# Water-powered impact drilling cutter for 375 mm sewers

**Who needs it**
- Crews who clean sewers with a jetting truck. Jetting alone leaves set concrete, mineral scale, roots and side connections that stick out into the pipe. The street is then dug up.
- Each customer orders one tool. Many ask later for a larger pipe size.

**What it must do**
- Hammer and drill these deposits away in pipes of 375 mm (15 inch) bore.
- Open a free way of at least 280 mm in one pass.
- Give at least 800 blows a minute at full supply.
- Pull itself in from one manhole, with nothing fixed ahead of it.
- Survive its teeth being caught, without twisting the hose.
- Suit pipes up to 450 mm later, with the same drive.

**Supply**
- Water from the truck is the only line: 400 l/min at 100 bar, through a hose with a G1 male thread (ISO 228).
- The water is recycled and carries grit.
- Pressure parts are proved at 150 bar.
- The operator stops the tool by unloading the pump.

**Size and mass**
- No longer than 1,100 mm, so that it turns into the pipe at the foot of a manhole.
- No heavier than 120 kg, for the truck's winch.

**Environment**
- It lies in sewage, also while the pump is off. Sewage must stay out of the running parts.
- No oil or grease may get into the sewer.

**Service**
- Worn cutting edges are changed one at a time at the roadside, with hand tools.
- Trapped grit is cleared at the manhole, with the running gear left in place.

**Volume**
- 40 a year.

The designer's answer:

## What the pipe and the water allow

The sled measures 355 mm over its rollers, which leaves 10 mm all round in a 375 mm pipe. It rests on two of its four skids, so its axis lies 14 mm below the pipe's. A disc as wide as the sled would scrape the invert. At 336 mm it clears it by 5.5 mm.

The worst load is one full blow on a single rim tooth. With the piston sizes below that is 25.1 kN at radius 157 mm, or 3.94 kN m of bending. That is the water's push alone: the head's impact adds to it, and must be worked out for spokes, rod and bushes, with their fatigue.

## One piston that strikes and turns

| Choice | Alternative | Why it loses |
|---|---|---|
| One piston gives blow and rotation | Hammer plus water motor | 230 N m at 200 rpm is 4.8 kW through a motor and gears in gritty water, with a sliding coupling past the hammer |
| Head fixed to the piston | Loose striker on a shank | At equal momentum a 5 kg striker gives four times the energy, but needs a second bush and seal (57 mm more), and steel strikes steel |
| Head on a plain taper | Shoulder and key | A key slot would notch the rod where it bends most |
| Bolted plates between motor and skids | One welded frame | Each pipe size would need a new frame |

The piston has a 63 mm rod, an 80 mm land and a 75 mm tail. The ring in front of the land always sees 100 bar: 1,909 mm² gives 19.1 kN back. The tail's 4,418 mm² gives 44.2 kN, so 25.1 kN remains for the blow. A 17 mm stroke swallows 75 cm³, or 75 l/min at 1,000 blows. I allow 100 l/min with leakage.

A sleeve valve behind the piston switches the rear chamber. The land steers it: it opens the pilot port to supply in the last 2.5 mm of the return, and to exhaust after 15.5 mm of the blow. Past the stroke, 4 mm of trapped water stops an idle blow.

## Keeping the blow from throwing the tool back

Six jets of 2.8 mm take 300 l/min. At 138 m/s after losses, and 20° off the axis, they push with 5 kg/s × 138 × 0.94 = 650 N. Over a 60 ms cycle that is about 40 N s.

The head with its piston weighs about 20 kg. At 0.8 m/s it carries 16 N s, and up to twice that if it rebounds fully, which the jets can still make good. Four feed holes of 3.7 mm hold it to that speed. An 18 kg counterweight slows the body's recoil, and its length spreads the sled's two collars 378 mm apart.

The price is a blow of only 6.4 J, followed by the water's push. On a hard face that push can send the 80 kg body back at 0.8 m/s, or 64 N s, more than the jets make good in a cycle. I estimate that about half the blows reach a hard face, to be tested.

## Turning, and giving way when caught

A bronze nut in the piston runs on a rifle bar of 135 mm lead. On the return a roller freewheel locks the bar, and 17 mm turns the head 45°. I estimate 27° more by coasting. That makes 72° a blow, so teeth 60° apart land 12° further on each time.

The return could give 19.1 kN × 135 mm / 2π × 0.72 = 295 N m, and the parts are sized for that. Three disc springs clamp the freewheel's ring between bronze faces with 20 kN. It slips at 20 kN × 2 × 0.15 × 38 mm = 228 N m.

## A head that takes the blow on its rim

Disc, hub and boss are one piece of wear steel, 81 mm deep, with no weld. Ribs and a cone lead a rim blow to the hub. I expect about 330 MPa in a spoke, to be tested. Outside the cone, no screw hole passes through a spoke.

The hub sits on a 1:10 taper. The centre bit is also the M24 screw that draws it tight: 700 N m gives about 146 kN. The rod is solid at the taper's mouth and sees 161 MPa.

Two bronze bushes, 89 mm apart at the blow, each carry 44 kN. That is 15 MPa in front, and about 23 MPa on the tail, where 25 mm of length bears beside the seal groove.

Of the 24 teeth, twelve are carbide chisels for concrete, eight are root blades and four are low teeth on the spokes.

## Grit, sewage and the hose

Motor water passes a basket with 0.2 mm gaps. Spent water runs round the motor cartridge and leaves by four vents with check valves. The hose turns on a swivel, whose thrust bearing carries 100 bar on 35 mm, or 9.6 kN. There are no cables.

Left open, the bushes of rollers and swivel would take sewage and its grit into their 0.04 mm of play. Two O-rings close each roller's bush and leave 9 mm between them to bear. The tool's weight lies about 330 mm behind the disc's face, so the front rollers carry 70% of it: 981 N × 1.41 / 2 × 0.7 = 484 N on 9 × 16 mm is 3.4 MPa. A third O-ring on the swivel's spindle closes the rear end of its bush. Between their O-rings these bushes run dry, on a baked PTFE film 0.01 mm thick. The front 10 mm of the swivel's bush and its thrust bearing stand in supply water that has not passed the basket.

## Materials and processes at forty a year

No piece repays a mould or die, so all come from bar, tube, plate and wire.

| Pieces | Material | Process and what it asks |
|---|---|---|
| Housing, cylinder, jet piece, hose socket | Stainless 420 | Turned, hardened; the cylinder's bores ground in one holding |
| Piston, valve sleeve | Stainless 420 | Turned, hardened, ground, hard-chromed |
| Valve body and cover, rifle bar, clutch ring, thrust collar, axle sleeves | Stainless 420 | Turned, hardened; run-outs for the bar's spline and thread |
| Bushes, nut, guide ring, clutch faces | Phosphor bronze | Turned from bar; a baked PTFE film in the bushes of rollers and swivel |
| Swivel spindle | Stainless 316 | Turned |
| Counterweight | Steel C45, zinc | Turned, drilled from both ends |
| Cutting disc | Wear steel 450 HB | Flame-cut, milled, taper ground |
| Centre bit, carbide teeth | 42CrMo4 | Turned or milled, then brazed |
| Root blades | Stainless 420 | Milled, hardened, ground |
| Lugs and plates | S235 | Laser-cut |
| Collar rings, skids | S355 | Tube, plate and bent bar, welded |
| Rollers | 16MnCr5 | Turned, case-hardened |
| Clutch springs | Stainless 304 | Coiled from wire |

Bearings, seals, disc springs, check valves, jets, basket, carbide and screws are bought.

## Assembly and service

The motor is built as a cartridge: front bush and seals, piston, rear bush, clutch, then valve. It screws into the housing from the front. Counterweight, basket and jet piece follow from behind, then collars, skids and rollers. The head goes on last.

To clear the basket, the crew unscrews the jet piece by its 50 mm flats and draws the basket out to the rear.

## Check against the brief

The changes required below before release are not yet in the model: it still has the narrower chisel cut, root blades taller than the chisels, skids without springs, and jets without check valves.

- **375 mm pipe:** met, 355 mm over the rollers.
- **280 mm free way:** to be tested where part of the wall is free, missed in a full plug. The outer chisel edges run on 314 mm, inside the disc's 336 mm, so an 11 mm ledge stays in the disc's way unless the blows break it off. Before release, the outer chisels must cut wider than both the disc and their own shanks, which reach 332 mm, and the skids need springs that let the sled follow through that cut, yet hold the chisels clear of the invert. Both widths have to be worked out, and the springs add mass.
- **Breaking deposits:** to be tested with 6.4 J. The root blades stand 50 mm high and the chisels 38, so the blades meet concrete before the chisels do; for release the blades must be the shorter.
- **800 blows a minute:** to be tested; I expect about 1,000.
- **400 l/min:** to be tested; 300 for the jets and about 100 for the motor. The buyer must say if the 100 bar holds at the tool, past the hose.
- **Stop by unloading:** met, water is the only drive.
- **Pulls itself in:** to be tested; hose drag and recoil against 650 N decide.
- **Caught teeth:** to be tested, since the slip torque follows wet friction. The sled grips the pipe with only 981 N × 1.41 × 0.3 × 0.177 m = 73 N m, so a lasting snag turns the sled before the clutch slips. The swivel spares the hose. For the clutch to slip first, the skids' springs must press with 228 N m / (0.3 × 0.177 m) = 4.3 kN in all.
- **450 mm pipes:** to be tested; they need eight new plates and a larger disc, whose rim blow of 25.1 × 0.194 = 4.9 kN m has to be worked out for rod and bushes.
- **150 bar:** to be tested. The jet piece's nose sees 15 × 29 / 4.6 = 95 MPa of hoop stress at its O-ring groove. The cylinder's wall beside its supply passage sees 15 × 49.5 / 6.5 = 114 MPa, before notch effect.
- **Length:** met, 976 mm, and 997 mm with the piston fully forward.
- **Mass:** about 100 kg, to be weighed.
- **No oil or grease:** met for the running parts, which water or a dry film lubricates. Browning leaves oil on the teeth and the bit, so they are degreased before delivery.
- **Sewage kept out:** missed in part. The vents close, but the jets stay open, and only the basket stands behind them. O-rings seal the bushes of rollers and swivel, though the rollers' side faces still rub in sewage, and what enters by the jets reaches the swivel's thrust bearing and the front 10 mm of its bush; how long rings and film last in grit is to be tested. Before release, each jet needs a check valve behind it, whose loss comes off the pull. It must pass 50 l/min, where the vents' valves pass 30 and the feed is only 7 mm wide, so its size, its room and its loss have to be worked out.
- **Edges changed singly:** met for 22 teeth. The screws of the two chisels by the hub need a short key, to be tried. The centre bit needs 700 N m, so a long bar, and a second one to hold the disc.
- **Grit cleared at the manhole:** to be tested; the sled stays on, but between its skids the spanner has less than 90° of swing.

Two weak spots remain. Fines under 0.2 mm reach bushes with 0.04 to 0.06 mm of play and wear them; finer gaps or harder bushes have to be tried in gritty water. And disc and sled are wider than the cut: where a thick deposit rings the whole wall, neither can follow the teeth. The tool can't clear a full plug, and where part of the wall is free, it can move aside but still needs the ledge beside its chisels to break off.

design.py (build123d, millimetres) builds the pieces and their assembly, and ends with product, the parts list, where each made piece names the folder of its shop programs. Its other words: bodies: what moves as one, the first standing still; joins: how the copies of a body hold; joints: a tree, each at 0 in the pose drawn; holds_by: the pair that keeps a setting, or hand, or load; stops: copies that meet at the end of a range; loops: pins that close a linkage; rolls: how it runs on the floor; order: each copy with the way it comes from, and how far; show: about six seconds of the product at work; stands: false if it is held, hung or bolted down; along: threaded on before the wire is fixed; beside: lies by the product; yearly: how many are made in a year; spec: the ratings, loads, sizes and flows of such a product; drives: what moves each axis; tools: tool points with their payload. Part 1 of 3:

FILE: design.py
"""Water-powered impact drilling cutter for sewers, on a four-skid roller sled for pipes of 375 mm (15 inch).

The tool lies along X with the disc's face at X = 0 and the hose toward +X. A name that ends in _X is a station
on that axis. Angles run from the top toward -Y. The piston is drawn at the rear end of its stroke.
"""
import math
from typing import NamedTuple

from build123d import *


# ---------------------------------------------------------------- fits and seals
# Every thread that has no lock nut or wedge-lock washer is put together with thread locker, but the jet piece's, which the crew
# opens. The large threads are shorter than they are wide, as on all tubes: 100 bar shears them with under 40 MPa.
RUN = 0.06  # play of a shaft in a bronze bush; hard chrome on piston and valve sleeve, or the PTFE film in a dry bush, takes 0.02 of it
CLOSE = 0.04  # play of ground faces that seal metal on metal
SLIP = 0.1  # play of a spigot or tooth in its seat
PRESS, ROLLER_PRESS = 0.09, 0.06  # interference of the bronze bushes
SQUASH = 0.07  # a thin bush's bore closes by this much as it is pressed in, and is turned that much larger
CORD, CORD_DEPTH, CORD_WIDTH = 3, 2.4, 4  # O-ring groove to ISO 3601-2, 20 % squeeze
THIN_CORD, THIN_CORD_DEPTH, THIN_CORD_WIDTH = 2, 1.5, 2.7
FACE_RING_BORE, FACE_CORD, FACE_SEAT_D, FACE_SEAT_DEPTH = 8, 1.5, 11, 1.15  # where a water passage crosses a joint
SEAL_SQUEEZE = 1.6  # of a lip seal, on the diameter
RELIEF = 4  # run-out of a thread of 2 mm pitch
EDGE_BREAK = 0.5  # on cut edges that a hand meets
PITCH = {5: 0.8, 6: 1, 8: 1.25, 10: 1.5, 12: 1.75, 24: 3}  # ISO 261, coarse
FINE, FINER, LEFT_HAND = 2, 1.5, -1  # pitches of the large threads; a negative one is left-hand

# ---------------------------------------------------------------- sled
ROLLER_D, ROLLER_RIM, ROLLER_HUB_D, ROLLER_W, ROLLER_EDGE = 72, 12, 28, 16, 2
ROLLER_XS = (116, 831)
BOLT_R = 140  # radius of the row of bolts and axles in a skid
AXIS_Z = BOLT_R + ROLLER_D / 2
SKIDS = (0, 90, 180, 270)
ROD_D, ROD_R = 18, 161
ROD_XS, ROD_BEND_R, ROD_BEND, ROD_END = (106, 848), 55, 62, 8  # ends of the straight; the turned-in tips
WEB_T, WEB_R = 8, 128
PLATE_L, PLATE_T, PLATE_EDGE, PLATE_CORNER = 114, 6, 11, 2
BOLT_PITCH, BOLT_HOLE, AXLE_HOLE = 85, 11, 13
BOLT_L, AXLE_L = 30, 45
RING_W, SET_PITCH, SET_L, GRUB_L = 70, 40, 25, 20
SET_ANGLES, GRUB_ANGLES = (45, 135, 225, 315), (135, 225)  # the front collar's lower screws have no heads
SET_GROOVE_W, SET_GROOVE_DEPTH = 10.5, 3  # the set screws stand in these grooves, whose flanks take the recoil
JOURNAL_D, ROLLER_BUSH_D, SLEEVE_FLANGE_D, SLEEVE_FLANGE, ROLLER_FLOAT = 16, 22, 24, 3.5, 0.4
ROLLER_CORD, ROLLER_SEAL_D, ROLLER_SEAL_W, ROLLER_SEAL_ZS = 1.5, 18.4, 2, (2.5, ROLLER_W - 2.5)  # O-rings at both ends of the bush keep sewage out
AXLE_WASHER = (13, 37, 3)  # ISO 7093 M12; it keeps the roller on, should its bush come loose
SPARES, SPARE_AT = 5, (776, 226)


class Collar(NamedTuple):
    x: float
    d: float
    wall: float
    bolt_r: float
    body_d: float


HOUSING_D, BODY_D, STUB_D = 134, 111, 54
FRONT_COLLAR = Collar(x=207, d=168, wall=10, bolt_r=114, body_d=HOUSING_D)
REAR_COLLAR = Collar(x=585, d=146, wall=10, bolt_r=91, body_d=BODY_D)
COLLARS = (FRONT_COLLAR, REAR_COLLAR)

# ---------------------------------------------------------------- head
HEAD_ANGLE = 6
DISC_D, DISC_T, DISC_EDGE = 336, 18, 1
SPOKES, SPOKE_W, WINDOW_R0, WINDOW_R1, WINDOW_CORNER = 6, 32, 44, 120, 6
# Disc, hub and boss are one piece. Behind the spokes, ribs and a cone, all sloping at 45 degrees, carry a blow on the rim to the taper
RIB_W, RIB_H, RIB_END_R, CONE_R = 34, 12, 128, 84
TOOTH, TOOTH_CORNER, POCKET_DEPTH, POCKET_CORNER = 18, 3, 2, 3
OUTER_ROW, INNER_ROW = 157, 138
HUB_CHISELS = [(57, 0), (46, 180)]
CHISELS = [*[(OUTER_ROW, a) for a in range(0, 360, 60)], *[(INNER_ROW, a) for a in (30, 150, 210, 330)], *HUB_CHISELS]
BLADES = [*[(OUTER_ROW, a) for a in (30, 150, 210, 270, 330)], *[(INNER_ROW, a) for a in (0, 90, 180)]]
LOW_TEETH = [(108, 60), (77, 120), (95, 240), (73, 300)]
CHISEL_H, CHISEL_POINT, CHISEL_TIP_W, CHISEL_TIP_L, CHISEL_TIP_SEAT, CHISEL_TIP_RISE = 35, 5, 6, 16, 9, 3
BLADE_H, BLADE_T, BLADE_FLANK_R, BLADE_BEVEL = 50, 5, 60, 35  # hollow flanks, and a bevel on each side of the edge
LOW_L, LOW_H, LOW_HEEL, LOW_TIP_W, LOW_TIP_SEAT, LOW_TIP_RISE = 32, 13, 4, 6, 9, 3
LUG_W, LUG_L, LUG_H, LUG_CORNER, LUG_BLEND = 11, 15, 8, 3, 2  # a low tooth is screwed over a lug, so that no hole goes through its spoke
LUG_THREAD, LUG_DRILL, LUG_ROOM, LUG_LEAD_IN = 8.5, 10, 0.5, LUG_BLEND  # the tooth's chamfer clears the blend, so that it seats on the spoke
LOW_SCREW_L, M6_HOLE, M6_COUNTERSINK = 12, 6.6, 13.44  # ISO 10642
TOOTH_HOLE, TOOTH_SCREW_L, TOOTH_THREAD, LOCK_WASHER = 10.5, 30, 16, (10.7, 16.6, 2.2)
LONG_SCREW_L, SEAT_X, SEAT_D, SEAT_CORNER = 50, 36, 19, 1  # the screws of the two chisels by the hub seat in the cone
HUB_END_X, HUB_FLOOR_X, HUB_RELIEF = 62, 6, 3
ROD_X, TAPER = 8, 1 / 10  # the hub sits on a taper, with no shoulder or keyway where the rod bends most
HUB_SCREW_ANGLE, HUB_SCREW_X, HUB_SCREW_L = 90, 30, 16
DOG_D, DOG_L, DOG_SLOT_W, DOG_SLOT_R = 5.5, 4, 6, 27  # the hub screw's dog keys the hub, should the taper slip
BOSS_D, BOSS_X, BOSS_BLEND, BOSS_HOLE_D, BOSS_HOLE_X, BOSS_HOLE_ANGLE = 48, -19, 5, 5, -11, 105
BIT_X, BIT_D, BIT_CUT_D, BIT_BLADE, BIT_BLADE_L, BIT_NOTCH = -66, 36, 39, 16, 26, 9
BIT_SEAT_R, BIT_SEAT_L, BIT_SEAT_CORNER, BIT_TIP_T, BIT_TIP_RISE = 2, 14, 3, 4, 2
BIT_THREAD, BIT_HOLE, BIT_THREAD_L = 24, 25, 30  # the bit is the head's centre screw: a socket over its blade draws the taper tight with 700 N m

# ---------------------------------------------------------------- body
NOSE_X, NOSE_D, HOUSING_X, STEP_X, WEIGHT_X, JET_X, CONE_END_X, SOCKET_X, END_X = 68, 76, 123, 378, 436, 712, 748, 789, 847
STEP_FILLET, SPANNER_HOLE_D, SPANNER_HOLE_DEPTH = 2, 6, 6
HOUSING_HOLE, WEIGHT_HOLE = (393, 48), (451, 100)  # station and angle of the pin-spanner holes
HEX_AF, HEX_L = 48, 12

# ---------------------------------------------------------------- cylinder and piston
# The motor is one cartridge, which screws into the housing from the front, at any angle. The water loads that thread one way only, as on a
# cylinder's gland, and presses the valve body on to the cylinder. The gap round the cartridge is the exhaust, and parts no pressures.
STROKE, CUSHION, BAR = 17, 4, 100
BORE_D, CARTRIDGE_D, CYLINDER_THREAD, CYLINDER_THREAD_L, CYLINDER_PILOT_L, PILOT_PLAY = 114, 112, 120, 15, 12, 0.2
# No steel runs on steel: rod and tail run in bronze bushes, and the bronze guide ring between them is the land that times the valve.
PISTON_ROD_D, LAND_D, PISTON_D, GUIDE_SEAT_D, ROD_FILLET = 63, 80, 75, 69, 2
WIPER_X, WIPER_L, WIPER_D, WIPER_LIP_D = 70, 7, 73, 69
SEAL_X, SEAL_L, SEAL_D, SEAL_LIP_D, SEAL_LIP = 80, 8, 71, 63.5, 3  # a closed groove to ISO 5597; the seal snaps in from the front, after the bush is honed
FRONT_BUSH_X, FRONT_BUSH_L, FRONT_BUSH_D = SEAL_X + SEAL_L + SEAL_LIP, 46, 72  # its seat, the land's bore and the rear bush's seat are ground in one holding
SNAP_X, SNAP_T, SNAP_W, SNAP_GROOVE_D, SNAP_GROOVE_W = FRONT_BUSH_X + FRONT_BUSH_L, 1.5, 2.3, 73.2, 1.6  # snap ring SB 72
STOP_X, CUSHION_D = 141, 80.25  # past its stroke, the land shuts the supply gallery, and the trapped water leaves by a narrowing gap
LAND_X, LAND_L = STOP_X + CUSHION + STROKE, 19  # the land's rear edge opens the pilot gallery to the exhaust after 15.5 mm
TAIL_X, PISTON_END_X = LAND_X + LAND_L, 236
PISTON_SEAL_X, PISTON_SEAL_D, PISTON_SEAL_W = 226, 64, 4.2  # groove to ISO 7425-1
REAR_BUSH_X, REAR_BUSH_SEAL_X, BUSH_SCREW_X, BUSH_SCREW_R, BUSH_SCREW_L, BUSH_SCREW_ANGLE = 187, 234, 194, 50.5, 12, 0
GALLERY_D, GALLERY_W, SUPPLY_GALLERY_W = 86, 4, 6
SUPPLY_PORT_X = STOP_X + CUSHION + SUPPLY_GALLERY_W / 2
PILOT_PORT_X, PILOT_PORT_W = LAND_X + 0.5, 5  # open to the supply in the last 2.5 mm of the return
RETURN_PORT_X, RETURN_PORT_D = TAIL_X + 2.5, 5  # the room behind the land is always open to the exhaust
PILOT, SUPPLY, EXHAUST = 165, 255, 30  # angles of the water passages
PASSAGE_D, PASSAGE_R, CRESCENT_D, CRESCENT_R = 7.5, 49.5, 63, 19  # supply and pilot are drilled through the wall; a crescent joins each to its gallery
VENTS, VENT_X, VENT_BORE = (30, 120, 210, 300), 103, 6  # each has a check valve, which keeps sewage out while the pump is off
VENT_PORT_X, VENT_PORT_D = 156, 8

# ---------------------------------------------------------------- rotation
# Rifle bar, freewheel and slip clutch lie in the closed room behind the piston, where strained water flushes them at every stroke.
SPLINE_D, SPLINE_ROOT_D, LEAD, STARTS, SPLINE_PLAY = 42, 34, 135, 9, 0.3  # left-hand, square, as a form tool chases it
NUT_X, NUT_THREAD_X, NUT_D, NUT_THREAD, NUT_FLANGE_D, NUT_FLANGE = 186, 220, 49, 52, 74, 5  # the drive tightens its thread; its flange is the piston's rear stop
NUT_PIN_D, NUT_PIN_R = 4, 31
SPLINE_X, SPLINE_END_X, BAR_BORE_D, BAR_PORT_D, BAR_PORT_X, BAR_PORTS_AT = 188, 236, 14, 7, 242.5, (0, 90, 180, 270)
CLUTCH_D, WASHER_BORE, WASHER_T, CLUTCH_L, PRESSURE_BORE, PRESSURE_T, PRESSURE_RIM, PRESSURE_RIM_D = 84, 56, 8, 29, 44, 6, 13, 71
KEY_W, KEY_H, KEY_ROOM = 12, 2, 0.2  # two dogs on the rear bush keep the friction washer from turning
WASHER_X = PISTON_END_X + NUT_FLANGE
CLUTCH_X = WASHER_X + WASHER_T
PRESSURE_X = CLUTCH_X + CLUTCH_L
DISC_SPRING_X = PRESSURE_X + PRESSURE_T
# Three disc springs in a row clamp the clutch ring with 20 kN, over 3.6 mm, and the rifle bar's thrust goes past them to the valve body.
# So the ring slips at about 230 N m: it holds while the spline brings the head up to speed, and gives only when the teeth are caught.
DISC_SPRINGS, DISC_SPRING_D, DISC_SPRING_BORE, DISC_SPRING_T, DISC_SPRING_FREE, DISC_SPRING_H = 3, 70, 35.5, 4, 5.8, 4.6
SPIGOT_X = DISC_SPRING_X + DISC_SPRINGS * DISC_SPRING_H
JOURNAL_BUSH_D, JOURNAL_FLANGE_D, JOURNAL_FLANGE = 35, 52, 5  # the bush guides the springs, and they hold it on its seat
BAR_JOURNAL_D, BAR_THREAD, BAR_RELIEF, BAR_FLOAT = 27, 22, 2, 0.2  # M22 x 1 left-hand: the collar's drag tightens it at every blow
THRUST_D, THRUST_AF, THRUST_T = 34.5, 30, 8  # the blow's thrust acts at a small radius, so that the bar overruns up to a friction of 0.5
RACE_D, STAR_D, STAR_GAP, RACE_LEAD_IN, CLUTCH_ROLLERS, CLUTCH_ROLLER_D, CLUTCH_ROLLER_L, WEDGE = 68, 67.6, 0.5, 1.5, 6, 10, 26, 10
CLUTCH_WEAR = 1.5  # the two bronze faces may lose this much before the pressure plate meets the star
STAR_X, STAR_END_X = CLUTCH_X + STAR_GAP, PRESSURE_X - CLUTCH_WEAR
RAMP_BACK, RAMP_CORNER = 1, 1  # a ramp's back wall
# Each wedge narrows toward falling angles. The blow turns the bar that way, out of the wedges; the return would turn it back, and locks it.
CLUTCH_ROLLER_R = (RACE_D - CLUTCH_ROLLER_D) / 2
CLUTCH_ROLLER_AT = (CLUTCH_ROLLER_R * math.cos(math.radians(WEDGE)), -CLUTCH_ROLLER_R * math.sin(math.radians(WEDGE)))
CLUTCH_MIDDLE_X = (STAR_X + STAR_END_X) / 2
RAMP_R = CLUTCH_ROLLER_AT[0] - CLUTCH_ROLLER_D / 2
RAMPS = range(0, 360, 360 // CLUTCH_ROLLERS)
SPRING_D, SPRING_WIRE, SPRING_COILS, SPRING_FREE, SPRING_HOLE_D, SPRING_HOLE_DEPTH = 4, 0.5, 7, 9.5, 4.4, 6
SPRING_L = SPRING_HOLE_DEPTH + RAMP_BACK - CLUTCH_ROLLER_AT[1] - CLUTCH_ROLLER_D / 2
DOWEL_D, DOWEL_L, DOWEL_HOLE, DOWEL_DEPTH = 4, 16, 4.1, 9
PLATE_PINS, PLATE_PIN_R = range(15, 360, 60), 38.5  # they keep the pressure plate from turning

# ---------------------------------------------------------------- valve
RECESS_D, RECESS_END_X, RECESS_GROOVE_W = 36, 314, 3
VALVE_X, VALVE_L, VALVE_NECK_X, VALVE_END_X = 318, 51, 362, 377
VALVE_ROOM_D, VALVE_ROOM_END_X, NECK_PLAY = 88, 390, 0.15  # an O-ring on the valve's neck parts the supply from the exhaust
COVER_X = VALVE_X + VALVE_L
VALVE_TRAVEL, VALVE_NOSE_D, VALVE_COLLAR_D, VALVE_TAIL_D, VALVE_WAIST_D, VALVE_BORE_D = 7, 32, 40, 35, 26, 20
NOSE_SLOT_W, NOSE_SLOT_DEPTH = 6, 1  # lets the water under the sleeve, which would else stick on its seat
# The feed holes set 1000 blows a minute, and hold the blow to 0.8 m/s: a faster one would throw the tool off the work, against the jets.
FEED_X, FEED_L, FEED_D, FEED_HOLE_D, FEED_HOLE_R, FEED_HOLES = VALVE_X + 3, 8, 48, 3.7, 21.5, range(45, 360, 90)
EXHAUST_X, EXHAUST_D, EXHAUST_GALLERY_W = VALVE_X + 20, 7.5, 8
EXHAUST_GROOVE_D, EXHAUST_GROOVE_W = 109, 10  # spreads the spent water from the two ports into the narrow gap round the cartridge
VALVE_PILOT_X, VALVE_PILOT_D, VALVE_PILOT_GALLERY_D, VALVE_GALLERY_D, VALVE_COLLAR_X = VALVE_X + 36, 5, 50, 46, VALVE_X + 33
PILOT_SPOT_D, PILOT_SPOT_L = 6, 5.5  # a spot face inside the port's O-ring gives the slanted pilot hole a square start
# Water cushions the sleeve at both ends: its collar runs into a blind dashpot ahead of the pilot gallery, and going back it covers most of the drain.
DASHPOT_X = VALVE_COLLAR_X - 1
DRAIN_X, DRAIN_D, DRAIN_LEAD_IN = COVER_X - 3.5, 3.5, 3  # the lead-in at the bore's mouth keeps the rest of the drain open
BLEED_X, BLEED_W, BLEED_R = VALVE_PILOT_X + 3.5, 6, 19.2  # a slot in the collar, open while the sleeve is forward: it drains what leaks into the pilot line
HOLD_X, HOLD_D = VALVE_X + 27.5, 2  # open while the sleeve is back: it feeds the pilot line, so that the valve stays open for the whole blow
VALVE_SCREWS, VALVE_SCREW_L, VALVE_SCREW_THREAD = range(0, 360, 60), 55, 13
M5_HOLE, M5_SINK, DOWEL_ANGLE = 5.5, 9.5, 90
COVER_D, COVER_SPIGOT_D, COVER_T, COVER_END_X, COVER_SCREW_R, COVER_SCREW_L, COVER_PORT_D = 82, 56, 6, 388, 33.5, 16, 8
COVER_STOP_D, COVER_RELIEF = 44, 0.4  # the cover seats on its flange alone: round the sleeve's stop, its spigot stands clear of the body's floor
COVER_SCREWS, COVER_THREAD = (45, 135, 225, 315), COVER_SCREW_L - COVER_T + 2
COVER_PORTS = [(SUPPLY + a) % 360 for a in range(0, 360, 90)]  # one meets the supply passage, whichever way the cover goes on

# ---------------------------------------------------------------- water inlet
JOINT_THREAD, JOINT_L, JOINT_PILOT_D, JOINT_PILOT_L = 80, 41, 84, 7
JOINT_NOSE_D, JOINT_NOSE_L = 72, 14  # the O-ring lies ahead of the thread, and keeps it dry
WEIGHT_BORE_D, STRAINER_ROOM_D, STRAINER_ROOM_L = 32, 44, 160
# The strainer is a basket, which the jet piece shuts in. With the jet piece unscrewed, it is drawn out to the rear, dirt and all.
STRAINER_D, STRAINER_BORE, STRAINER_L, STRAINER_FLANGE_D, STRAINER_FLANGE, STRAINER_FLOAT = 32, 26, 140, 66, 4, 0.2
STRAINER_SLOTS, STRAINER_SLOT_W = 12, 2
STRAINER_X = JET_X - JOINT_L - STRAINER_FLOAT
CHAMBER_D, CHAMBER_END_X = 58, 714
JETS, JET_R, JET_PORT_X, JET_TILT, JET_BORE, JET_L = range(15, 360, 60), 38, 727, 20, 2.8, 8
JET_THREAD, JET_PITCH, JET_DRILL, JET_THREAD_L, JET_DRILL_L = 13.16, 1.337, 11.8, 10.5, 13  # 1/4 inch, ISO 228; the vents have the same port
JET_SPOT_D, JET_FEED_D, JET_FEED_L, JET_HEAD_D, JET_HEAD = 17, 7, 26, 16, 5
JET_FLATS, JET_AF, JET_FLAT_X, JET_FLAT_L = (120, 300), 50, 750, 20  # for a 50 mm spanner, 300 N m
BEARING_X, BEARING_D, BEARING_H, BEARING_SEAT_BORE, BEARING_SEAT_T = 722, 52, 12, 37, 3.5  # thrust ball bearing 51107; 100 bar load it with 9.6 kN
SPINDLE_D, SPINDLE_BORE_D, SPINDLE_FLANGE_D, SPINDLE_X, SPINDLE_END_X, SPINDLE_THREAD = 35, 24, 50, 716, 817, 32
SWIVEL_BUSH_D, SWIVEL_BUSH_X, SWIVEL_FLANGE, SPINDLE_PIN_D, SPINDLE_PIN_R, SPINDLE_PIN_DEPTH = 41, BEARING_X + BEARING_H, 3, 5, 19, 3.5
SWIVEL_CORD, SWIVEL_ROOT_D, SWIVEL_GROOVE_W, SWIVEL_SEAL_XS = 2.5, 31, 3.4, (744, 782, 792)  # the middle one keeps sewage out of the bush
HOSE_THREAD, HOSE_PITCH, HOSE_L = 33.25, 2.309, 20  # G1, ISO 228


# ================================================================ turned pieces
class Round(NamedTuple):
    """A turned piece. A corner is (diameter, station) or (diameter, station, chamfer); bores start at their mouth."""

    outside: list
    front: list = ()  # the bore from the front
    rear: list = ()  # the bore from the rear
    grooves: list = ()  # (root diameter, from, to)
    galleries: list = ()  # grooves in a bore: (diameter, from, to)
    threads: list = ()  # (male, diameter, pitch, from, to)

    @property
    def x(self):
        return self.outside[0][1]

    @property
    def length(self):
        return self.outside[-1][1] - self.x


def bush(bore, outside, x, length, chamfer=0.5):
    return Round([(outside, x, chamfer), (outside, x + length, chamfer)], [(bore, x, 0.5), (bore, x + length, 0.5)])


def o_groove(land_d, x):
    return land_d - 2 * CORD_DEPTH, x, x + CORD_WIDTH


def gallery(d, x, width=GALLERY_W):
    return d, x - width / 2, x + width / 2


def set_grooves(collar):
    return [gallery(collar.body_d - 2 * SET_GROOVE_DEPTH, collar.x + side * SET_PITCH / 2, SET_GROOVE_W) for side in (-1, 1)]


def plug(x):
    """The threaded spigot that ends at x: its corners, grooves and thread. Counterweight and jet piece share it."""
    nose, start, pilot = x - JOINT_L, x - JOINT_L + JOINT_NOSE_L, x - JOINT_PILOT_L
    corners = [(JOINT_NOSE_D - SLIP, nose, 1), (JOINT_NOSE_D - SLIP, start), (JOINT_THREAD, start, 1.5), (JOINT_THREAD, pilot),
               (JOINT_PILOT_D - SLIP, pilot, 0.5), (JOINT_PILOT_D - SLIP, x)]
    grooves = [(JOINT_THREAD - 3, pilot - RELIEF, pilot), o_groove(JOINT_NOSE_D, nose + 3)]
    return corners, grooves, (True, JOINT_THREAD, FINE, start, pilot - RELIEF)


def socket(x):
    """The threaded socket for plug(x): its corners, relief and thread. Housing and counterweight share it."""
    pilot, land = x - JOINT_PILOT_L - 1, x - JOINT_L + JOINT_NOSE_L - 3
    corners = [(JOINT_PILOT_D, x, 1), (JOINT_PILOT_D, pilot), (JOINT_THREAD, pilot, 0.3), (JOINT_THREAD, land),
               (JOINT_NOSE_D, land, 1.5), (JOINT_NOSE_D, x - JOINT_L - 2)]
    return corners, (JOINT_THREAD + 1, land, land + RELIEF), (False, JOINT_THREAD, FINE, land + RELIEF, pilot)


def taper(x):
    """The diameter of the head's seat at a station."""
    return PISTON_ROD_D - RUN - TAPER * (HUB_END_X - x)


WEIGHT_PLUG, JET_PLUG, HOUSING_SOCKET, WEIGHT_SOCKET = plug(WEIGHT_X), plug(JET_X), socket(WEIGHT_X), socket(JET_X)
CYLINDER_PILOT_X = HOUSING_X + CYLINDER_THREAD_L
BORE_X, JOURNAL_SEAT_X = CYLINDER_PILOT_X + RELIEF + 1, SPIGOT_X + JOURNAL_FLANGE
THRUST_X = JOURNAL_SEAT_X + BAR_FLOAT
HUB_D = 2 * (CONE_R + DISC_T - HUB_END_X)

DISC = Round([(BOSS_D, BOSS_X, 2), (BOSS_D, 0, -BOSS_BLEND), (DISC_D, 0, DISC_EDGE), (DISC_D, DISC_T, EDGE_BREAK), (2 * CONE_R, DISC_T), (HUB_D, HUB_END_X)],
             [(BIT_HOLE, BOSS_X, 1), (BIT_HOLE, HUB_FLOOR_X)], [(taper(HUB_END_X), HUB_END_X, 0.5), (taper(HUB_FLOOR_X), HUB_FLOOR_X)],
             galleries=[(taper(ROD_X) + 1, HUB_FLOOR_X, HUB_FLOOR_X + HUB_RELIEF)])
CENTRE_BIT = Round([(BIT_D, BIT_X), (BIT_D, BOSS_X, 1), (BIT_THREAD, BOSS_X, -1), (BIT_THREAD, ROD_X + BIT_THREAD_L, 2)],
                   threads=[(True, BIT_THREAD, PITCH[BIT_THREAD], 0, ROD_X + BIT_THREAD_L)])
ROD_THREAD_L = BIT_THREAD_L + 2 * PITCH[BIT_THREAD]
PISTON = Round([(taper(ROD_X), ROD_X, 1), (PISTON_ROD_D - RUN, HUB_END_X), (PISTON_ROD_D - RUN, LAND_X, -ROD_FILLET), (GUIDE_SEAT_D, LAND_X, 0.3),
                (GUIDE_SEAT_D, TAIL_X), (PISTON_D - RUN, TAIL_X, 0.3), (PISTON_D - RUN, PISTON_END_X, 1)],
               [(BIT_THREAD - PITCH[BIT_THREAD], ROD_X), (BIT_THREAD - PITCH[BIT_THREAD], ROD_X + ROD_THREAD_L + 3 * PITCH[BIT_THREAD])],
               [(NUT_THREAD, PISTON_END_X, 0.3), (NUT_THREAD, NUT_THREAD_X - RELIEF), (NUT_D, NUT_THREAD_X - RELIEF), (NUT_D, NUT_X - 2)],
               [(PISTON_SEAL_D, PISTON_SEAL_X, PISTON_SEAL_X + PISTON_SEAL_W)], [(NUT_THREAD + 0.5, NUT_THREAD_X - RELIEF, NUT_THREAD_X)],
               [(False, BIT_THREAD, PITCH[BIT_THREAD], ROD_X, ROD_X + ROD_THREAD_L), (False, NUT_THREAD, FINER, NUT_THREAD_X, PISTON_END_X)])
GUIDE_RING = bush(GUIDE_SEAT_D - ROLLER_PRESS, LAND_D - CLOSE, LAND_X, LAND_L)  # ground with the rod once it is pressed on; the water holds it to its shoulder
HELICAL_NUT = Round([(NUT_D - RUN, NUT_X, 1), (NUT_D - RUN, NUT_THREAD_X), (NUT_THREAD, NUT_THREAD_X + 1.5), (NUT_THREAD, PISTON_END_X),
                     (NUT_FLANGE_D, PISTON_END_X, 0.3), (NUT_FLANGE_D, WASHER_X, 0.5)],
                    [(SPLINE_ROOT_D, NUT_X, 0.5), (SPLINE_ROOT_D, WASHER_X, 0.5)], grooves=[(NUT_THREAD - 2.3, PISTON_END_X - 3, PISTON_END_X)],
                    threads=[(True, NUT_THREAD, FINER, NUT_THREAD_X, PISTON_END_X - 3)])
CRESCENTS = {SUPPLY: gallery(GALLERY_D, SUPPLY_PORT_X, SUPPLY_GALLERY_W), PILOT: gallery(GALLERY_D, PILOT_PORT_X, PILOT_PORT_W)}
CYLINDER = Round([(NOSE_D, NOSE_X), (HOUSING_D, HOUSING_X - 4), (HOUSING_D, HOUSING_X, 1), (CYLINDER_THREAD, HOUSING_X), (CYLINDER_THREAD, CYLINDER_PILOT_X, 1.5),
                  (BORE_D - PILOT_PLAY, CYLINDER_PILOT_X), (BORE_D - PILOT_PLAY, CYLINDER_PILOT_X + CYLINDER_PILOT_L, 0.5),
                  (CARTRIDGE_D, CYLINDER_PILOT_X + CYLINDER_PILOT_L), (CARTRIDGE_D, VALVE_X, 0.3)],
                 [(WIPER_LIP_D, NOSE_X, 0.5), (WIPER_LIP_D, WIPER_X + WIPER_L), (SEAL_LIP_D, WIPER_X + WIPER_L), (SEAL_LIP_D, SEAL_X)],
                 [(CLUTCH_D, VALVE_X, 1), (CLUTCH_D, REAR_BUSH_X), (LAND_D, REAR_BUSH_X, 0.3), (LAND_D, STOP_X), (FRONT_BUSH_D, STOP_X, 0.5),
                  (FRONT_BUSH_D, FRONT_BUSH_X), (SEAL_LIP_D, FRONT_BUSH_X, 0.5), (SEAL_LIP_D, SEAL_X)],
                 [(CYLINDER_THREAD - 3, HOUSING_X, HOUSING_X + 3)],
                 [(WIPER_D, WIPER_X, WIPER_X + WIPER_L), (SEAL_D, SEAL_X, SEAL_X + SEAL_L), (SNAP_GROOVE_D, SNAP_X, SNAP_X + SNAP_GROOVE_W), *CRESCENTS.values()],
                 [(True, CYLINDER_THREAD, FINE, HOUSING_X + 3, CYLINDER_PILOT_X)])
FRONT_BUSH = bush(PISTON_ROD_D, FRONT_BUSH_D + PRESS, FRONT_BUSH_X, FRONT_BUSH_L, 1)  # honed true with the cylinder's bore once it is pressed in
# The rear bush's O-ring lies behind the piston seal, so that the water can't shrink the bush on to the tail.
REAR_BUSH = Round([(CLUTCH_D - CLOSE, REAR_BUSH_X, 0.5), (CLUTCH_D - CLOSE, WASHER_X + KEY_H, 0.3)], [(PISTON_D, REAR_BUSH_X, 1.5), (PISTON_D, WASHER_X + KEY_H, 0.3)],
                  grooves=[(CLUTCH_D - 2 * THIN_CORD_DEPTH, REAR_BUSH_SEAL_X, REAR_BUSH_SEAL_X + THIN_CORD_WIDTH)])
RIFLE_BAR = Round([(SPLINE_D - SPLINE_PLAY, SPLINE_X, 1.5), (SPLINE_D - SPLINE_PLAY, STAR_X), (STAR_D, STAR_X, 0.3), (STAR_D, STAR_END_X, 0.3),
                   (JOURNAL_BUSH_D, STAR_END_X), (JOURNAL_BUSH_D, PRESSURE_X), (BAR_JOURNAL_D - RUN, PRESSURE_X), (BAR_JOURNAL_D - RUN, THRUST_X, 0.3),
                   (BAR_THREAD, THRUST_X), (BAR_THREAD, THRUST_X + THRUST_T, 0.6)],
                  [(BAR_BORE_D, SPLINE_X, 1), (BAR_BORE_D, THRUST_X + THRUST_T, 1)],
                  grooves=[(SPLINE_ROOT_D - 1, SPLINE_END_X, STAR_X), (BAR_THREAD - 1.6, THRUST_X, THRUST_X + BAR_RELIEF)],
                  threads=[(True, BAR_THREAD, LEFT_HAND, THRUST_X + BAR_RELIEF, THRUST_X + THRUST_T)])
THRUST_COLLAR = Round([(THRUST_D, THRUST_X, 0.3), (THRUST_D, THRUST_X + THRUST_T, 0.5)], [(BAR_THREAD, THRUST_X, 0.1), (BAR_THREAD, THRUST_X + THRUST_T, 0.3)],
                      threads=[(False, BAR_THREAD, LEFT_HAND, THRUST_X, THRUST_X + THRUST_T)])
JOURNAL_BUSH = Round([(JOURNAL_BUSH_D, PRESSURE_X, 0.3), (JOURNAL_BUSH_D, SPIGOT_X), (JOURNAL_FLANGE_D - CLOSE, SPIGOT_X, 0.5), (JOURNAL_FLANGE_D - CLOSE, JOURNAL_SEAT_X, 0.5)],
                     [(BAR_JOURNAL_D, PRESSURE_X, 0.5), (BAR_JOURNAL_D, JOURNAL_SEAT_X, 0.3)])
FRICTION_WASHER = bush(WASHER_BORE, CLUTCH_D - SLIP, WASHER_X, WASHER_T)
CLUTCH_RING = Round([(CLUTCH_D - SLIP, CLUTCH_X, 0.5), (CLUTCH_D - SLIP, PRESSURE_X, 0.5)], [(RACE_D, CLUTCH_X, 0.5), (RACE_D, PRESSURE_X, RACE_LEAD_IN)])
PRESSURE_PLATE = Round([(CLUTCH_D - SLIP, PRESSURE_X, 0.5), (CLUTCH_D - SLIP, DISC_SPRING_X + PRESSURE_RIM, 0.5)],
                       rear=[(PRESSURE_RIM_D, DISC_SPRING_X + PRESSURE_RIM, 0.3), (PRESSURE_RIM_D, DISC_SPRING_X), (PRESSURE_BORE, DISC_SPRING_X, 0.3),
                             (PRESSURE_BORE, PRESSURE_X, 0.5)])
VALVE_BODY = Round([(CLUTCH_D - CLOSE, SPIGOT_X, 0.5), (CLUTCH_D - CLOSE, VALVE_X), (CARTRIDGE_D, VALVE_X, 0.3), (CARTRIDGE_D, VALVE_NECK_X, 1),
                    (VALVE_ROOM_D - NECK_PLAY, VALVE_NECK_X), (VALVE_ROOM_D - NECK_PLAY, VALVE_END_X, 0.5)],
                   [(JOURNAL_FLANGE_D, SPIGOT_X, 0.5), (JOURNAL_FLANGE_D, JOURNAL_SEAT_X), (RECESS_D, JOURNAL_SEAT_X, 0.3), (RECESS_D, RECESS_END_X)],
                   [(COVER_SPIGOT_D, VALVE_END_X, 1), (COVER_SPIGOT_D, COVER_X), (VALVE_COLLAR_D, COVER_X, DRAIN_LEAD_IN),
                    (VALVE_COLLAR_D, DASHPOT_X), (VALVE_NOSE_D, DASHPOT_X, 0.5), (VALVE_NOSE_D, VALVE_X)],
                   grooves=[o_groove(CLUTCH_D, VALVE_X - CORD_WIDTH - 3), o_groove(VALVE_ROOM_D, COVER_X + 2), gallery(EXHAUST_GROOVE_D, EXHAUST_X, EXHAUST_GROOVE_W)],
                   galleries=[(FEED_D, RECESS_END_X - RECESS_GROOVE_W, RECESS_END_X), (FEED_D, FEED_X, FEED_X + FEED_L),
                              gallery(VALVE_GALLERY_D, EXHAUST_X, EXHAUST_GALLERY_W), gallery(VALVE_PILOT_GALLERY_D, VALVE_PILOT_X)])
VALVE_SLEEVE = Round([(VALVE_NOSE_D - RUN, VALVE_X, 0.3), (VALVE_NOSE_D - RUN, VALVE_COLLAR_X),
                      (VALVE_COLLAR_D - RUN, VALVE_COLLAR_X, 0.5), (VALVE_COLLAR_D - RUN, COVER_X - VALVE_TRAVEL, 0.3),
                      (VALVE_TAIL_D - RUN, COVER_X - VALVE_TRAVEL), (VALVE_TAIL_D - RUN, COVER_END_X - VALVE_TRAVEL, 0.5)],
                     [(VALVE_BORE_D, VALVE_X, 3), (VALVE_BORE_D, COVER_END_X - VALVE_TRAVEL, 3)],
                     grooves=[(VALVE_WAIST_D, VALVE_X + FEED_L, EXHAUST_X + 2)])
VALVE_COVER = Round([(COVER_STOP_D, COVER_X), (COVER_STOP_D + 2 * COVER_RELIEF, COVER_X + COVER_RELIEF),
                     (COVER_SPIGOT_D - CLOSE, COVER_X + COVER_RELIEF, 0.5), (COVER_SPIGOT_D - CLOSE, VALVE_END_X), (COVER_D, VALVE_END_X, 0.5),
                     (COVER_D, VALVE_END_X + COVER_T, 0.5), (VALVE_GALLERY_D, VALVE_END_X + COVER_T), (VALVE_GALLERY_D, COVER_END_X, 0.5)],
                    [(VALVE_TAIL_D, COVER_X, 0.5), (VALVE_TAIL_D, COVER_END_X, 0.5)], grooves=[o_groove(COVER_SPIGOT_D, COVER_X + 2)])
HOUSING = Round([(HOUSING_D, HOUSING_X, 1.5), (HOUSING_D, STEP_X, 1.5), (BODY_D, STEP_X, -STEP_FILLET), (BODY_D, WEIGHT_X, 1)],
                [(CYLINDER_THREAD, HOUSING_X, 0.3), (CYLINDER_THREAD, BORE_X), (BORE_D, BORE_X, 1), (BORE_D, COVER_X, 1.5),
                 (VALVE_ROOM_D, COVER_X, 1), (VALVE_ROOM_D, VALVE_ROOM_END_X), HOUSING_SOCKET[0][-1]],
                HOUSING_SOCKET[0], set_grooves(FRONT_COLLAR), [(CYLINDER_THREAD + 1, BORE_X - RELIEF, BORE_X), HOUSING_SOCKET[1]],
                [(False, CYLINDER_THREAD, FINE, HOUSING_X, BORE_X - RELIEF), HOUSING_SOCKET[2]])
STRAINER_SEAT_X, STRAINER_ROOM_X = STRAINER_X - STRAINER_FLANGE, STRAINER_X - STRAINER_ROOM_L
COUNTERWEIGHT = Round([*WEIGHT_PLUG[0], (BODY_D, WEIGHT_X, 1.5), (BODY_D, JET_X, 1)], [(WEIGHT_BORE_D, WEIGHT_X - JOINT_L, 1), (WEIGHT_BORE_D, STRAINER_ROOM_X)],
                      [*WEIGHT_SOCKET[0], (STRAINER_FLANGE_D, WEIGHT_SOCKET[0][-1][1], 0.5), (STRAINER_FLANGE_D, STRAINER_SEAT_X),
                       (STRAINER_ROOM_D, STRAINER_SEAT_X), (STRAINER_ROOM_D, STRAINER_ROOM_X)],
                      [*WEIGHT_PLUG[1], *set_grooves(REAR_COLLAR)], [WEIGHT_SOCKET[1]], [WEIGHT_PLUG[2], WEIGHT_SOCKET[2]])
JET_PIECE = Round([*JET_PLUG[0], (BODY_D - 4, JET_X, EDGE_BREAK), (BODY_D - 4, JET_X + 3), (STUB_D, CONE_END_X), (STUB_D, SOCKET_X - 1, 1)],
                  [(CHAMBER_D, JET_X - JOINT_L, 1), (CHAMBER_D, CHAMBER_END_X),
                   (BEARING_D + 1, CHAMBER_END_X, 0.5), (BEARING_D + 1, SWIVEL_BUSH_X + SWIVEL_FLANGE),
                   (SWIVEL_BUSH_D, SWIVEL_BUSH_X + SWIVEL_FLANGE, 0.5), (SWIVEL_BUSH_D, SOCKET_X - 1, 0.5)],
                  grooves=JET_PLUG[1], threads=[JET_PLUG[2]])
SWIVEL_BUSH = Round([(BEARING_D, SWIVEL_BUSH_X, 0.3), (BEARING_D, SWIVEL_BUSH_X + SWIVEL_FLANGE, 0.3),
                     (SWIVEL_BUSH_D + PRESS, SWIVEL_BUSH_X + SWIVEL_FLANGE), (SWIVEL_BUSH_D + PRESS, SOCKET_X - 0.3, 1)],
                    [(SPINDLE_D + SQUASH, SWIVEL_BUSH_X, 1), (SPINDLE_D + SQUASH, SOCKET_X - 0.3, 0.3)])
SWIVEL_SPINDLE = Round([(SPINDLE_FLANGE_D, SPINDLE_X, 0.5), (SPINDLE_FLANGE_D, BEARING_X, 0.3), (SPINDLE_D - RUN, BEARING_X),
                        (SPINDLE_D - RUN, SOCKET_X + 9, 0.5), (SPINDLE_THREAD, SOCKET_X + 9), (SPINDLE_THREAD, SPINDLE_END_X, 1)],
                       rear=[(SPINDLE_BORE_D, SPINDLE_END_X, 0.5), (SPINDLE_BORE_D, SPINDLE_X, 1)],
                       grooves=[*[(SWIVEL_ROOT_D, x, x + SWIVEL_GROOVE_W) for x in SWIVEL_SEAL_XS], (SPINDLE_THREAD - 2.3, SOCKET_X + 9, SOCKET_X + 12)],
                       threads=[(True, SPINDLE_THREAD, FINER, SOCKET_X + 12, SPINDLE_END_X)])
HOSE_SOCKET = Round([(STUB_D, SOCKET_X, 1.5), (STUB_D, END_X, 1.5)],
                    [(SPINDLE_D, SOCKET_X, 0.7), (SPINDLE_D, SOCKET_X + 10), (SPINDLE_THREAD, SOCKET_X + 10, 0.2), (SPINDLE_THREAD, SPINDLE_END_X),
                     (SPINDLE_BORE_D, SPINDLE_END_X), (SPINDLE_BORE_D, END_X - HOSE_L - RELIEF)],
                    [(HOSE_THREAD, END_X, 0.3), (HOSE_THREAD, END_X - HOSE_L - RELIEF)],
                    galleries=[(SPINDLE_THREAD + 0.5, SPINDLE_END_X - 3, SPINDLE_END_X), (HOSE_THREAD + 0.75, END_X - HOSE_L - RELIEF, END_X - HOSE_L)],
                    threads=[(False, SPINDLE_THREAD, FINER, SOCKET_X + 10, SPINDLE_END_X - 3), (False, HOSE_THREAD, HOSE_PITCH, END_X - HOSE_L, END_X)])
FRONT_RING, REAR_RING = (bush(c.d - 2 * c.wall, c.d, c.x - RING_W / 2, RING_W) for c in COLLARS)
RIM_START = ROLLER_W - ROLLER_RIM
ROLLER = Round([(ROLLER_HUB_D, 0, 0.5), (ROLLER_HUB_D, RIM_START), (ROLLER_D, RIM_START, -ROLLER_EDGE), (ROLLER_D, ROLLER_W, -ROLLER_EDGE)],
               [(ROLLER_BUSH_D, 0, 0.5), (ROLLER_BUSH_D, ROLLER_W, 0.5)])
ROLLER_BUSH = bush(JOURNAL_D + SQUASH, ROLLER_BUSH_D + ROLLER_PRESS, 0, ROLLER_W)._replace(
    galleries=[gallery(ROLLER_SEAL_D, z, ROLLER_SEAL_W) for z in ROLLER_SEAL_ZS])
AXLE_SLEEVE = Round([(SLEEVE_FLANGE_D, 0, 0.3), (SLEEVE_FLANGE_D, SLEEVE_FLANGE, 0.3), (JOURNAL_D - RUN, SLEEVE_FLANGE),
                     (JOURNAL_D - RUN, SLEEVE_FLANGE + ROLLER_W + ROLLER_FLOAT, 0.3)], rear=[(12.2, SLEEVE_FLANGE + ROLLER_W + ROLLER_FLOAT), (12.2, 0)])

# Slots along the outside: (angle, width, floor radius, from, to), between the centres of their ends.
PISTON_CHANNELS = [(HUB_SCREW_ANGLE, DOG_SLOT_W, DOG_SLOT_R, ROD_X, HUB_SCREW_X + 2)]
SLEEVE_CHANNELS = [(0, BLEED_W, BLEED_R, BLEED_X, COVER_X - VALVE_TRAVEL)]

# Radial holes: (angle, station, diameter, from radius, to radius).
VENT_HOLES = [(a, VENT_PORT_X, VENT_PORT_D, CARTRIDGE_D / 2, PASSAGE_R) for a in VENTS]
RETURN_PORTS = [(a, RETURN_PORT_X, RETURN_PORT_D, CARTRIDGE_D / 2, LAND_D / 2 - 1) for a in VENTS]
BUSH_SCREW_SINK = [(BUSH_SCREW_ANGLE, BUSH_SCREW_X, M5_SINK, CARTRIDGE_D / 2, BUSH_SCREW_R)]
BUSH_SCREW_HOLE = [(BUSH_SCREW_ANGLE, BUSH_SCREW_X, 5, BUSH_SCREW_R, CLUTCH_D / 2 - 1)]
REAR_BUSH_PORTS = [(BUSH_SCREW_ANGLE, BUSH_SCREW_X, M5_HOLE, CLUTCH_D / 2, PISTON_D / 2 - 1)]
VALVE_PORTS = [*[(a, EXHAUST_X, EXHAUST_D, CARTRIDGE_D / 2, VALVE_GALLERY_D / 2 - 1) for a in (EXHAUST, EXHAUST + 180)],
               (EXHAUST, DRAIN_X, DRAIN_D, VALVE_ROOM_D / 2, VALVE_COLLAR_D / 2 - 1)]
SLEEVE_PORTS = [(180, HOLD_X, HOLD_D, VALVE_NOSE_D / 2, VALVE_BORE_D / 2 - 1)]
BAR_PORTS = [(a, BAR_PORT_X, BAR_PORT_D, SPLINE_ROOT_D / 2, BAR_BORE_D / 2 - 2) for a in BAR_PORTS_AT]
HOUSING_PORTS, WEIGHT_PORTS = ([(a + turn, x, SPANNER_HOLE_D, BODY_D / 2, BODY_D / 2 - SPANNER_HOLE_DEPTH) for turn in (0, 180)] for x, a in (HOUSING_HOLE, WEIGHT_HOLE))
BOSS_PORTS = [(BOSS_HOLE_ANGLE + turn, BOSS_HOLE_X, BOSS_HOLE_D, BOSS_D / 2, BOSS_D / 2 - 5) for turn in (0, 180)]
HUB_SCREW_HOLE = [(HUB_SCREW_ANGLE, HUB_SCREW_X, 8, WINDOW_R0 + 1, DOG_SLOT_R)]


# ================================================================ helpers
def polar(r, angle):
    return r * math.cos(math.radians(angle)), r * math.sin(math.radians(angle))


def broken(corners, x, bore=False):
    """A profile as (radius, z, rounding) points, measured from station x. A negative chamfer rounds the corner; a hollow rounding is negative."""
    points = [Vector(c[0] / 2, c[1] - x) for c in corners]
    beyond = Vector(1 if bore else -1, 0)
    out = []
    for corner, before, here, after in zip(corners, [points[0] + beyond, *points], points, [*points[1:], points[-1] + beyond]):
        size = corner[2] if len(corner) > 2 else 0
        if size:
            first, second = (here + (other - here).normalized() * abs(size) for other in (before, after))
            out += [(first.X, first.Y, 0), (second.X, second.Y, math.copysign(max(-size, 0), (here - before).cross(after - here).Z))]
        else:
            out.append((here.X, here.Y, 0))
    return out


def half_section(shape):
    """What a turned piece is revolved from: its outside, less its bores and grooves."""
    with BuildSketch(Plane.XZ) as section:
        points = broken(shape.outside, shape.x)
        points = [(0, 0, 0), *points, (0, shape.length, 0), (0, 0, 0)]
        with BuildLine():
            for a, b in zip(points, points[1:]):
                RadiusArc(a[:2], b[:2], -b[2]) if b[2] else Line(a[:2], b[:2])
        make_face()
        for bore in filter(None, (shape.front, shape.rear)):
            points = [p[:2] for p in broken(bore, shape.x, bore=True)]
            points = [(0, points[0][1]), *points, (0, points[-1][1])]
            Polygon(*(points if bore is shape.front else points[::-1]), align=None, mode=Mode.SUBTRACT)
        for d, start, end in shape.grooves:
            with Locations((d / 2, start - shape.x)):
                Rectangle(HOUSING_D, end - start, align=Align.MIN, mode=Mode.SUBTRACT)
        for d, start, end in shape.galleries:
            with Locations((0, start - shape.x)):
                Rectangle(d / 2, end - start, align=Align.MIN, mode=Mode.SUBTRACT)
    return section.sketch

def radial(angle, r, z):
    """A place on a piece's side, with its Z pointing outward and its X along the piece."""
    return Rot(0, 0, angle) * Pos(r, 0, z) * Rot(0, 90, 0)


def sunk(d, depth):
    """A hole from each current location, down its Z."""
    Cylinder(d / 2, depth, align=(Align.CENTER, Align.CENTER, Align.MAX), mode=Mode.SUBTRACT)


def tapped(d, depth):
    """A blind tapped hole, drilled three pitches deeper than its thread."""
    sunk(d, depth)
    sunk(d - PITCH[d], depth + 3 * PITCH[d])


def cut_channels(shape, channels):
    for angle, width, floor, start, end in channels:
        with BuildSketch(radial(angle, floor, (start + end) / 2 - shape.x), mode=Mode.PRIVATE) as slot:
            SlotCenterToCenter(end - start, width)
        extrude(slot.sketch, width, mode=Mode.SUBTRACT)


def cut_ports(shape, ports):
    for angle, x, d, outer, inner in ports:
        with Locations(radial(angle, outer, x - shape.x)):
            sunk(d, outer - inner)


def hole_at(shape, r, angle, x, way):
    """The mouth of a hole along a turned piece, which goes toward the hose (way 1) or the head (way -1)."""
    return Location((*polar(r, angle), x - shape.x), (90 + 90 * way, 0, 0))


def cut_holes(holes):
    for place, d, depth in holes:
        with Locations(place):
            sunk(d, depth)


def cut_jet_port():
    """A spot-faced, tapped 1/4 inch port at each current location."""
    Cylinder(JET_SPOT_D / 2, VENT_X - NOSE_X, align=(Align.CENTER, Align.CENTER, Align.MIN), mode=Mode.SUBTRACT)
    sunk(JET_THREAD, JET_THREAD_L)
    sunk(JET_DRILL, JET_DRILL_L)


def spline_gaps(shape, inner_d, outer_d, start, end, phase):
    """The left-hand helical gaps between two diameters, from station start to end."""
    half = 180 * (LEAD / STARTS + SPLINE_PLAY) / 2 / LEAD
    with BuildSketch(Plane.XY.offset(start - shape.x)) as gap:
        with BuildLine():
            inner = CenterArc((0, 0), inner_d / 2, -half, 2 * half)
            outer = CenterArc((0, 0), outer_d / 2, -half, 2 * half)
            Line(inner @ 0, outer @ 0)
            Line(inner @ 1, outer @ 1)
        make_face()
    helical = Solid.extrude_linear_with_rotation(gap.sketch.face(), (0, 0, start - shape.x), (0, 0, end - start), -360 * (end - start) / LEAD)
    return [Rot(0, 0, phase + 360 * (k / STARTS - (start - SPLINE_X) / LEAD)) * helical for k in range(STARTS)]


def plain(shape):
    with BuildPart() as piece:
        revolve(half_section(shape), Axis.Z)
    return piece.part


# ================================================================ head
def tooth_places(teeth, z=0):
    return [Rot(0, 0, angle) * Pos(r, 0, z) for r, angle in teeth]


def windows():
    with BuildSketch() as window:
        Circle(WINDOW_R1)
        Circle(WINDOW_R0, mode=Mode.SUBTRACT)
        with PolarLocations(WINDOW_R1 / 2, SPOKES):
            Rectangle(WINDOW_R1 + SPOKE_W, SPOKE_W, mode=Mode.SUBTRACT)
        fillet(window.vertices(), WINDOW_CORNER)
    return window.sketch


def screw_seat():
    with BuildPart() as seat:
        Cylinder(SEAT_D / 2, HUB_END_X, align=(Align.CENTER, Align.CENTER, Align.MAX))
        fillet(seat.edges().sort_by(Axis.Z)[-1], SEAT_CORNER)
    return seat.part


def make_cutting_disc():
    """Disc, hub and boss in one. It carries the teeth and does no cutting itself. Z points forward, with the face at Z = 0."""
    seat = screw_seat()
    with BuildPart() as disc:
        revolve(ON_DISC * half_section(DISC), Axis.Z)
        with BuildSketch(Plane.XY.offset(-DISC_T).reverse()):
            with PolarLocations((WINDOW_R0 + RIB_END_R) / 2, SPOKES):
                Rectangle(RIB_END_R - WINDOW_R0, RIB_W)
        extrude(amount=RIB_H, taper=45)
        extrude(windows(), -HUB_END_X, mode=Mode.SUBTRACT)
        back, front = disc.faces().filter_by(Plane.XY).sort_by(SortBy.AREA)[-2:]
        chamfer(front.inner_wires().sort_by(SortBy.LENGTH)[-SPOKES:].edges(), EDGE_BREAK)
        chamfer(back.inner_wires().edges().filter_by(GeomType.CIRCLE), EDGE_BREAK)
        with BuildSketch():
            with Locations(*tooth_places(LOW_TEETH)):
                RectangleRounded(LUG_W, LUG_L, LUG_CORNER)
        extrude(amount=LUG_H, both=True)
        fillet(disc.edges(Select.NEW), LUG_BLEND)
        with Locations(*tooth_places(LOW_TEETH, LUG_H)):
            sunk(6, LUG_THREAD)
            sunk(6 - PITCH[6], LUG_DRILL)
        with BuildSketch():  # pockets that keep the teeth from turning
            with Locations(*tooth_places(TALL_TEETH)):
                RectangleRounded(TOOTH, TOOTH, POCKET_CORNER)
            with Locations(*tooth_places([((OUTER_ROW + INNER_ROW) / 2, a) for a in TOOTH_PAIRS])):
                Rectangle(OUTER_ROW - INNER_ROW, TOOTH)
        extrude(amount=-POCKET_DEPTH, mode=Mode.SUBTRACT)
        with Locations(*tooth_places(HUB_CHISELS, -SEAT_X)):
            add(seat, mode=Mode.SUBTRACT)
        with Locations(*tooth_places(TALL_TEETH)):
            sunk(TOOTH_HOLE, SEAT_X)
        cut_holes(DISC_HOLES)
    return disc.part


FLIP = Rot(180, 0, 0)
ON_DISC = FLIP * Pos(0, 0, DISC.x)  # lays a turned shape into the disc
DISC_HOLES = [(ON_DISC * radial(a, outer, x - DISC.x), d, outer - inner) for a, x, d, outer, inner in BOSS_PORTS + HUB_SCREW_HOLE]
TALL_TEETH = CHISELS + BLADES
RIM_TEETH = [tooth for tooth in TALL_TEETH if tooth not in HUB_CHISELS]
TOOTH_PAIRS = sorted(a for r, a in TALL_TEETH if r == INNER_ROW and (OUTER_ROW, a) in TALL_TEETH)
SHANK = TOOTH - SLIP
UNDERSIDE = Location((0, 0, -POCKET_DEPTH), (180, 0, 0))


def tooth_outline():
    with BuildSketch(Plane.XY.offset(-POCKET_DEPTH)) as outline:
        Rectangle(SHANK, SHANK)
        chamfer(outline.vertices(), TOOTH_CORNER)
    return outline.sketch


def make_chisel_tooth():
    """Like all teeth: Z forward, X outward, Y the way it cuts."""
    with BuildPart() as tooth:
        Box(SHANK, SHANK, CHISEL_H, align=(Align.CENTER, Align.CENTER, Align.MIN))
        chamfer(tooth.edges().group_by(Axis.Z)[-1], CHISEL_POINT)
        extrude(tooth.faces().sort_by(Axis.Z)[0], POCKET_DEPTH)
        extrude(tooth_outline(), POCKET_DEPTH + CHISEL_H, mode=Mode.INTERSECT)
        with Locations((0, 0, CHISEL_H)):
            Box(CHISEL_TIP_W + SLIP, TOOTH, 2 * CHISEL_TIP_SEAT, mode=Mode.SUBTRACT)
        with Locations(UNDERSIDE):
            tapped(10, TOOTH_THREAD)
    return tooth.part


def make_chisel_tip():
    w, l, seat, top = CHISEL_TIP_W / 2, CHISEL_TIP_L / 2, CHISEL_H - CHISEL_TIP_SEAT, CHISEL_H + CHISEL_TIP_RISE
    with BuildPart() as tip:
        with BuildSketch(Plane.XZ):
            Polygon((-w, seat), (w, seat), (w, CHISEL_H), (0, top), (-w, CHISEL_H), align=None)
        extrude(amount=l, both=True)
        with BuildSketch(Plane.YZ):
            Polygon((-l, seat), (l, seat), (l, top - 6), (l - 4, top + 1), (4 - l, top + 1), (-l, top - 6), align=None)
        extrude(amount=w, both=True, mode=Mode.INTERSECT)
    return tip.part


def make_root_blade():
    with BuildPart() as blade:
        extrude(tooth_outline(), POCKET_DEPTH + BLADE_H)
        with BuildSketch(Plane.XZ):
            with Locations(*[(side * (BLADE_T / 2 + BLADE_FLANK_R), BLADE_H) for side in (-1, 1)]):
                Circle(BLADE_FLANK_R)
            with Locations((0, BLADE_H)):
                for side in (-1, 1):
                    Rectangle(TOOTH, 2 * TOOTH, rotation=side * BLADE_BEVEL, align=(Align.MIN if side > 0 else Align.MAX, Align.CENTER))
        extrude(amount=TOOTH, both=True, mode=Mode.SUBTRACT)
        with Locations(UNDERSIDE):
            tapped(10, TOOTH_THREAD)
    return blade.part


def make_low_tooth():
    with BuildPart() as tooth:
        Box(SHANK, LOW_L, LOW_H, align=(Align.CENTER, Align.CENTER, Align.MIN))
        chamfer(tooth.edges().group_by(Axis.Z)[-1].sort_by(Axis.Y)[0], LOW_HEEL)
        with Locations((0, LOW_L / 2, LOW_H)):
            Box(TOOTH, 2 * LOW_TIP_W, 2 * LOW_TIP_SEAT, mode=Mode.SUBTRACT)
        with BuildSketch():
            RectangleRounded(LUG_W + SLIP, LUG_L + SLIP, LUG_CORNER)
        extrude(amount=LUG_H + LUG_ROOM, mode=Mode.SUBTRACT)
        chamfer(tooth.faces().sort_by(Axis.Z)[0].inner_wires().edges(), LUG_LEAD_IN)
        with Locations((0, 0, LOW_H)):
            CounterSinkHole(M6_HOLE / 2, M6_COUNTERSINK / 2, counter_sink_angle=90)
    return tooth.part
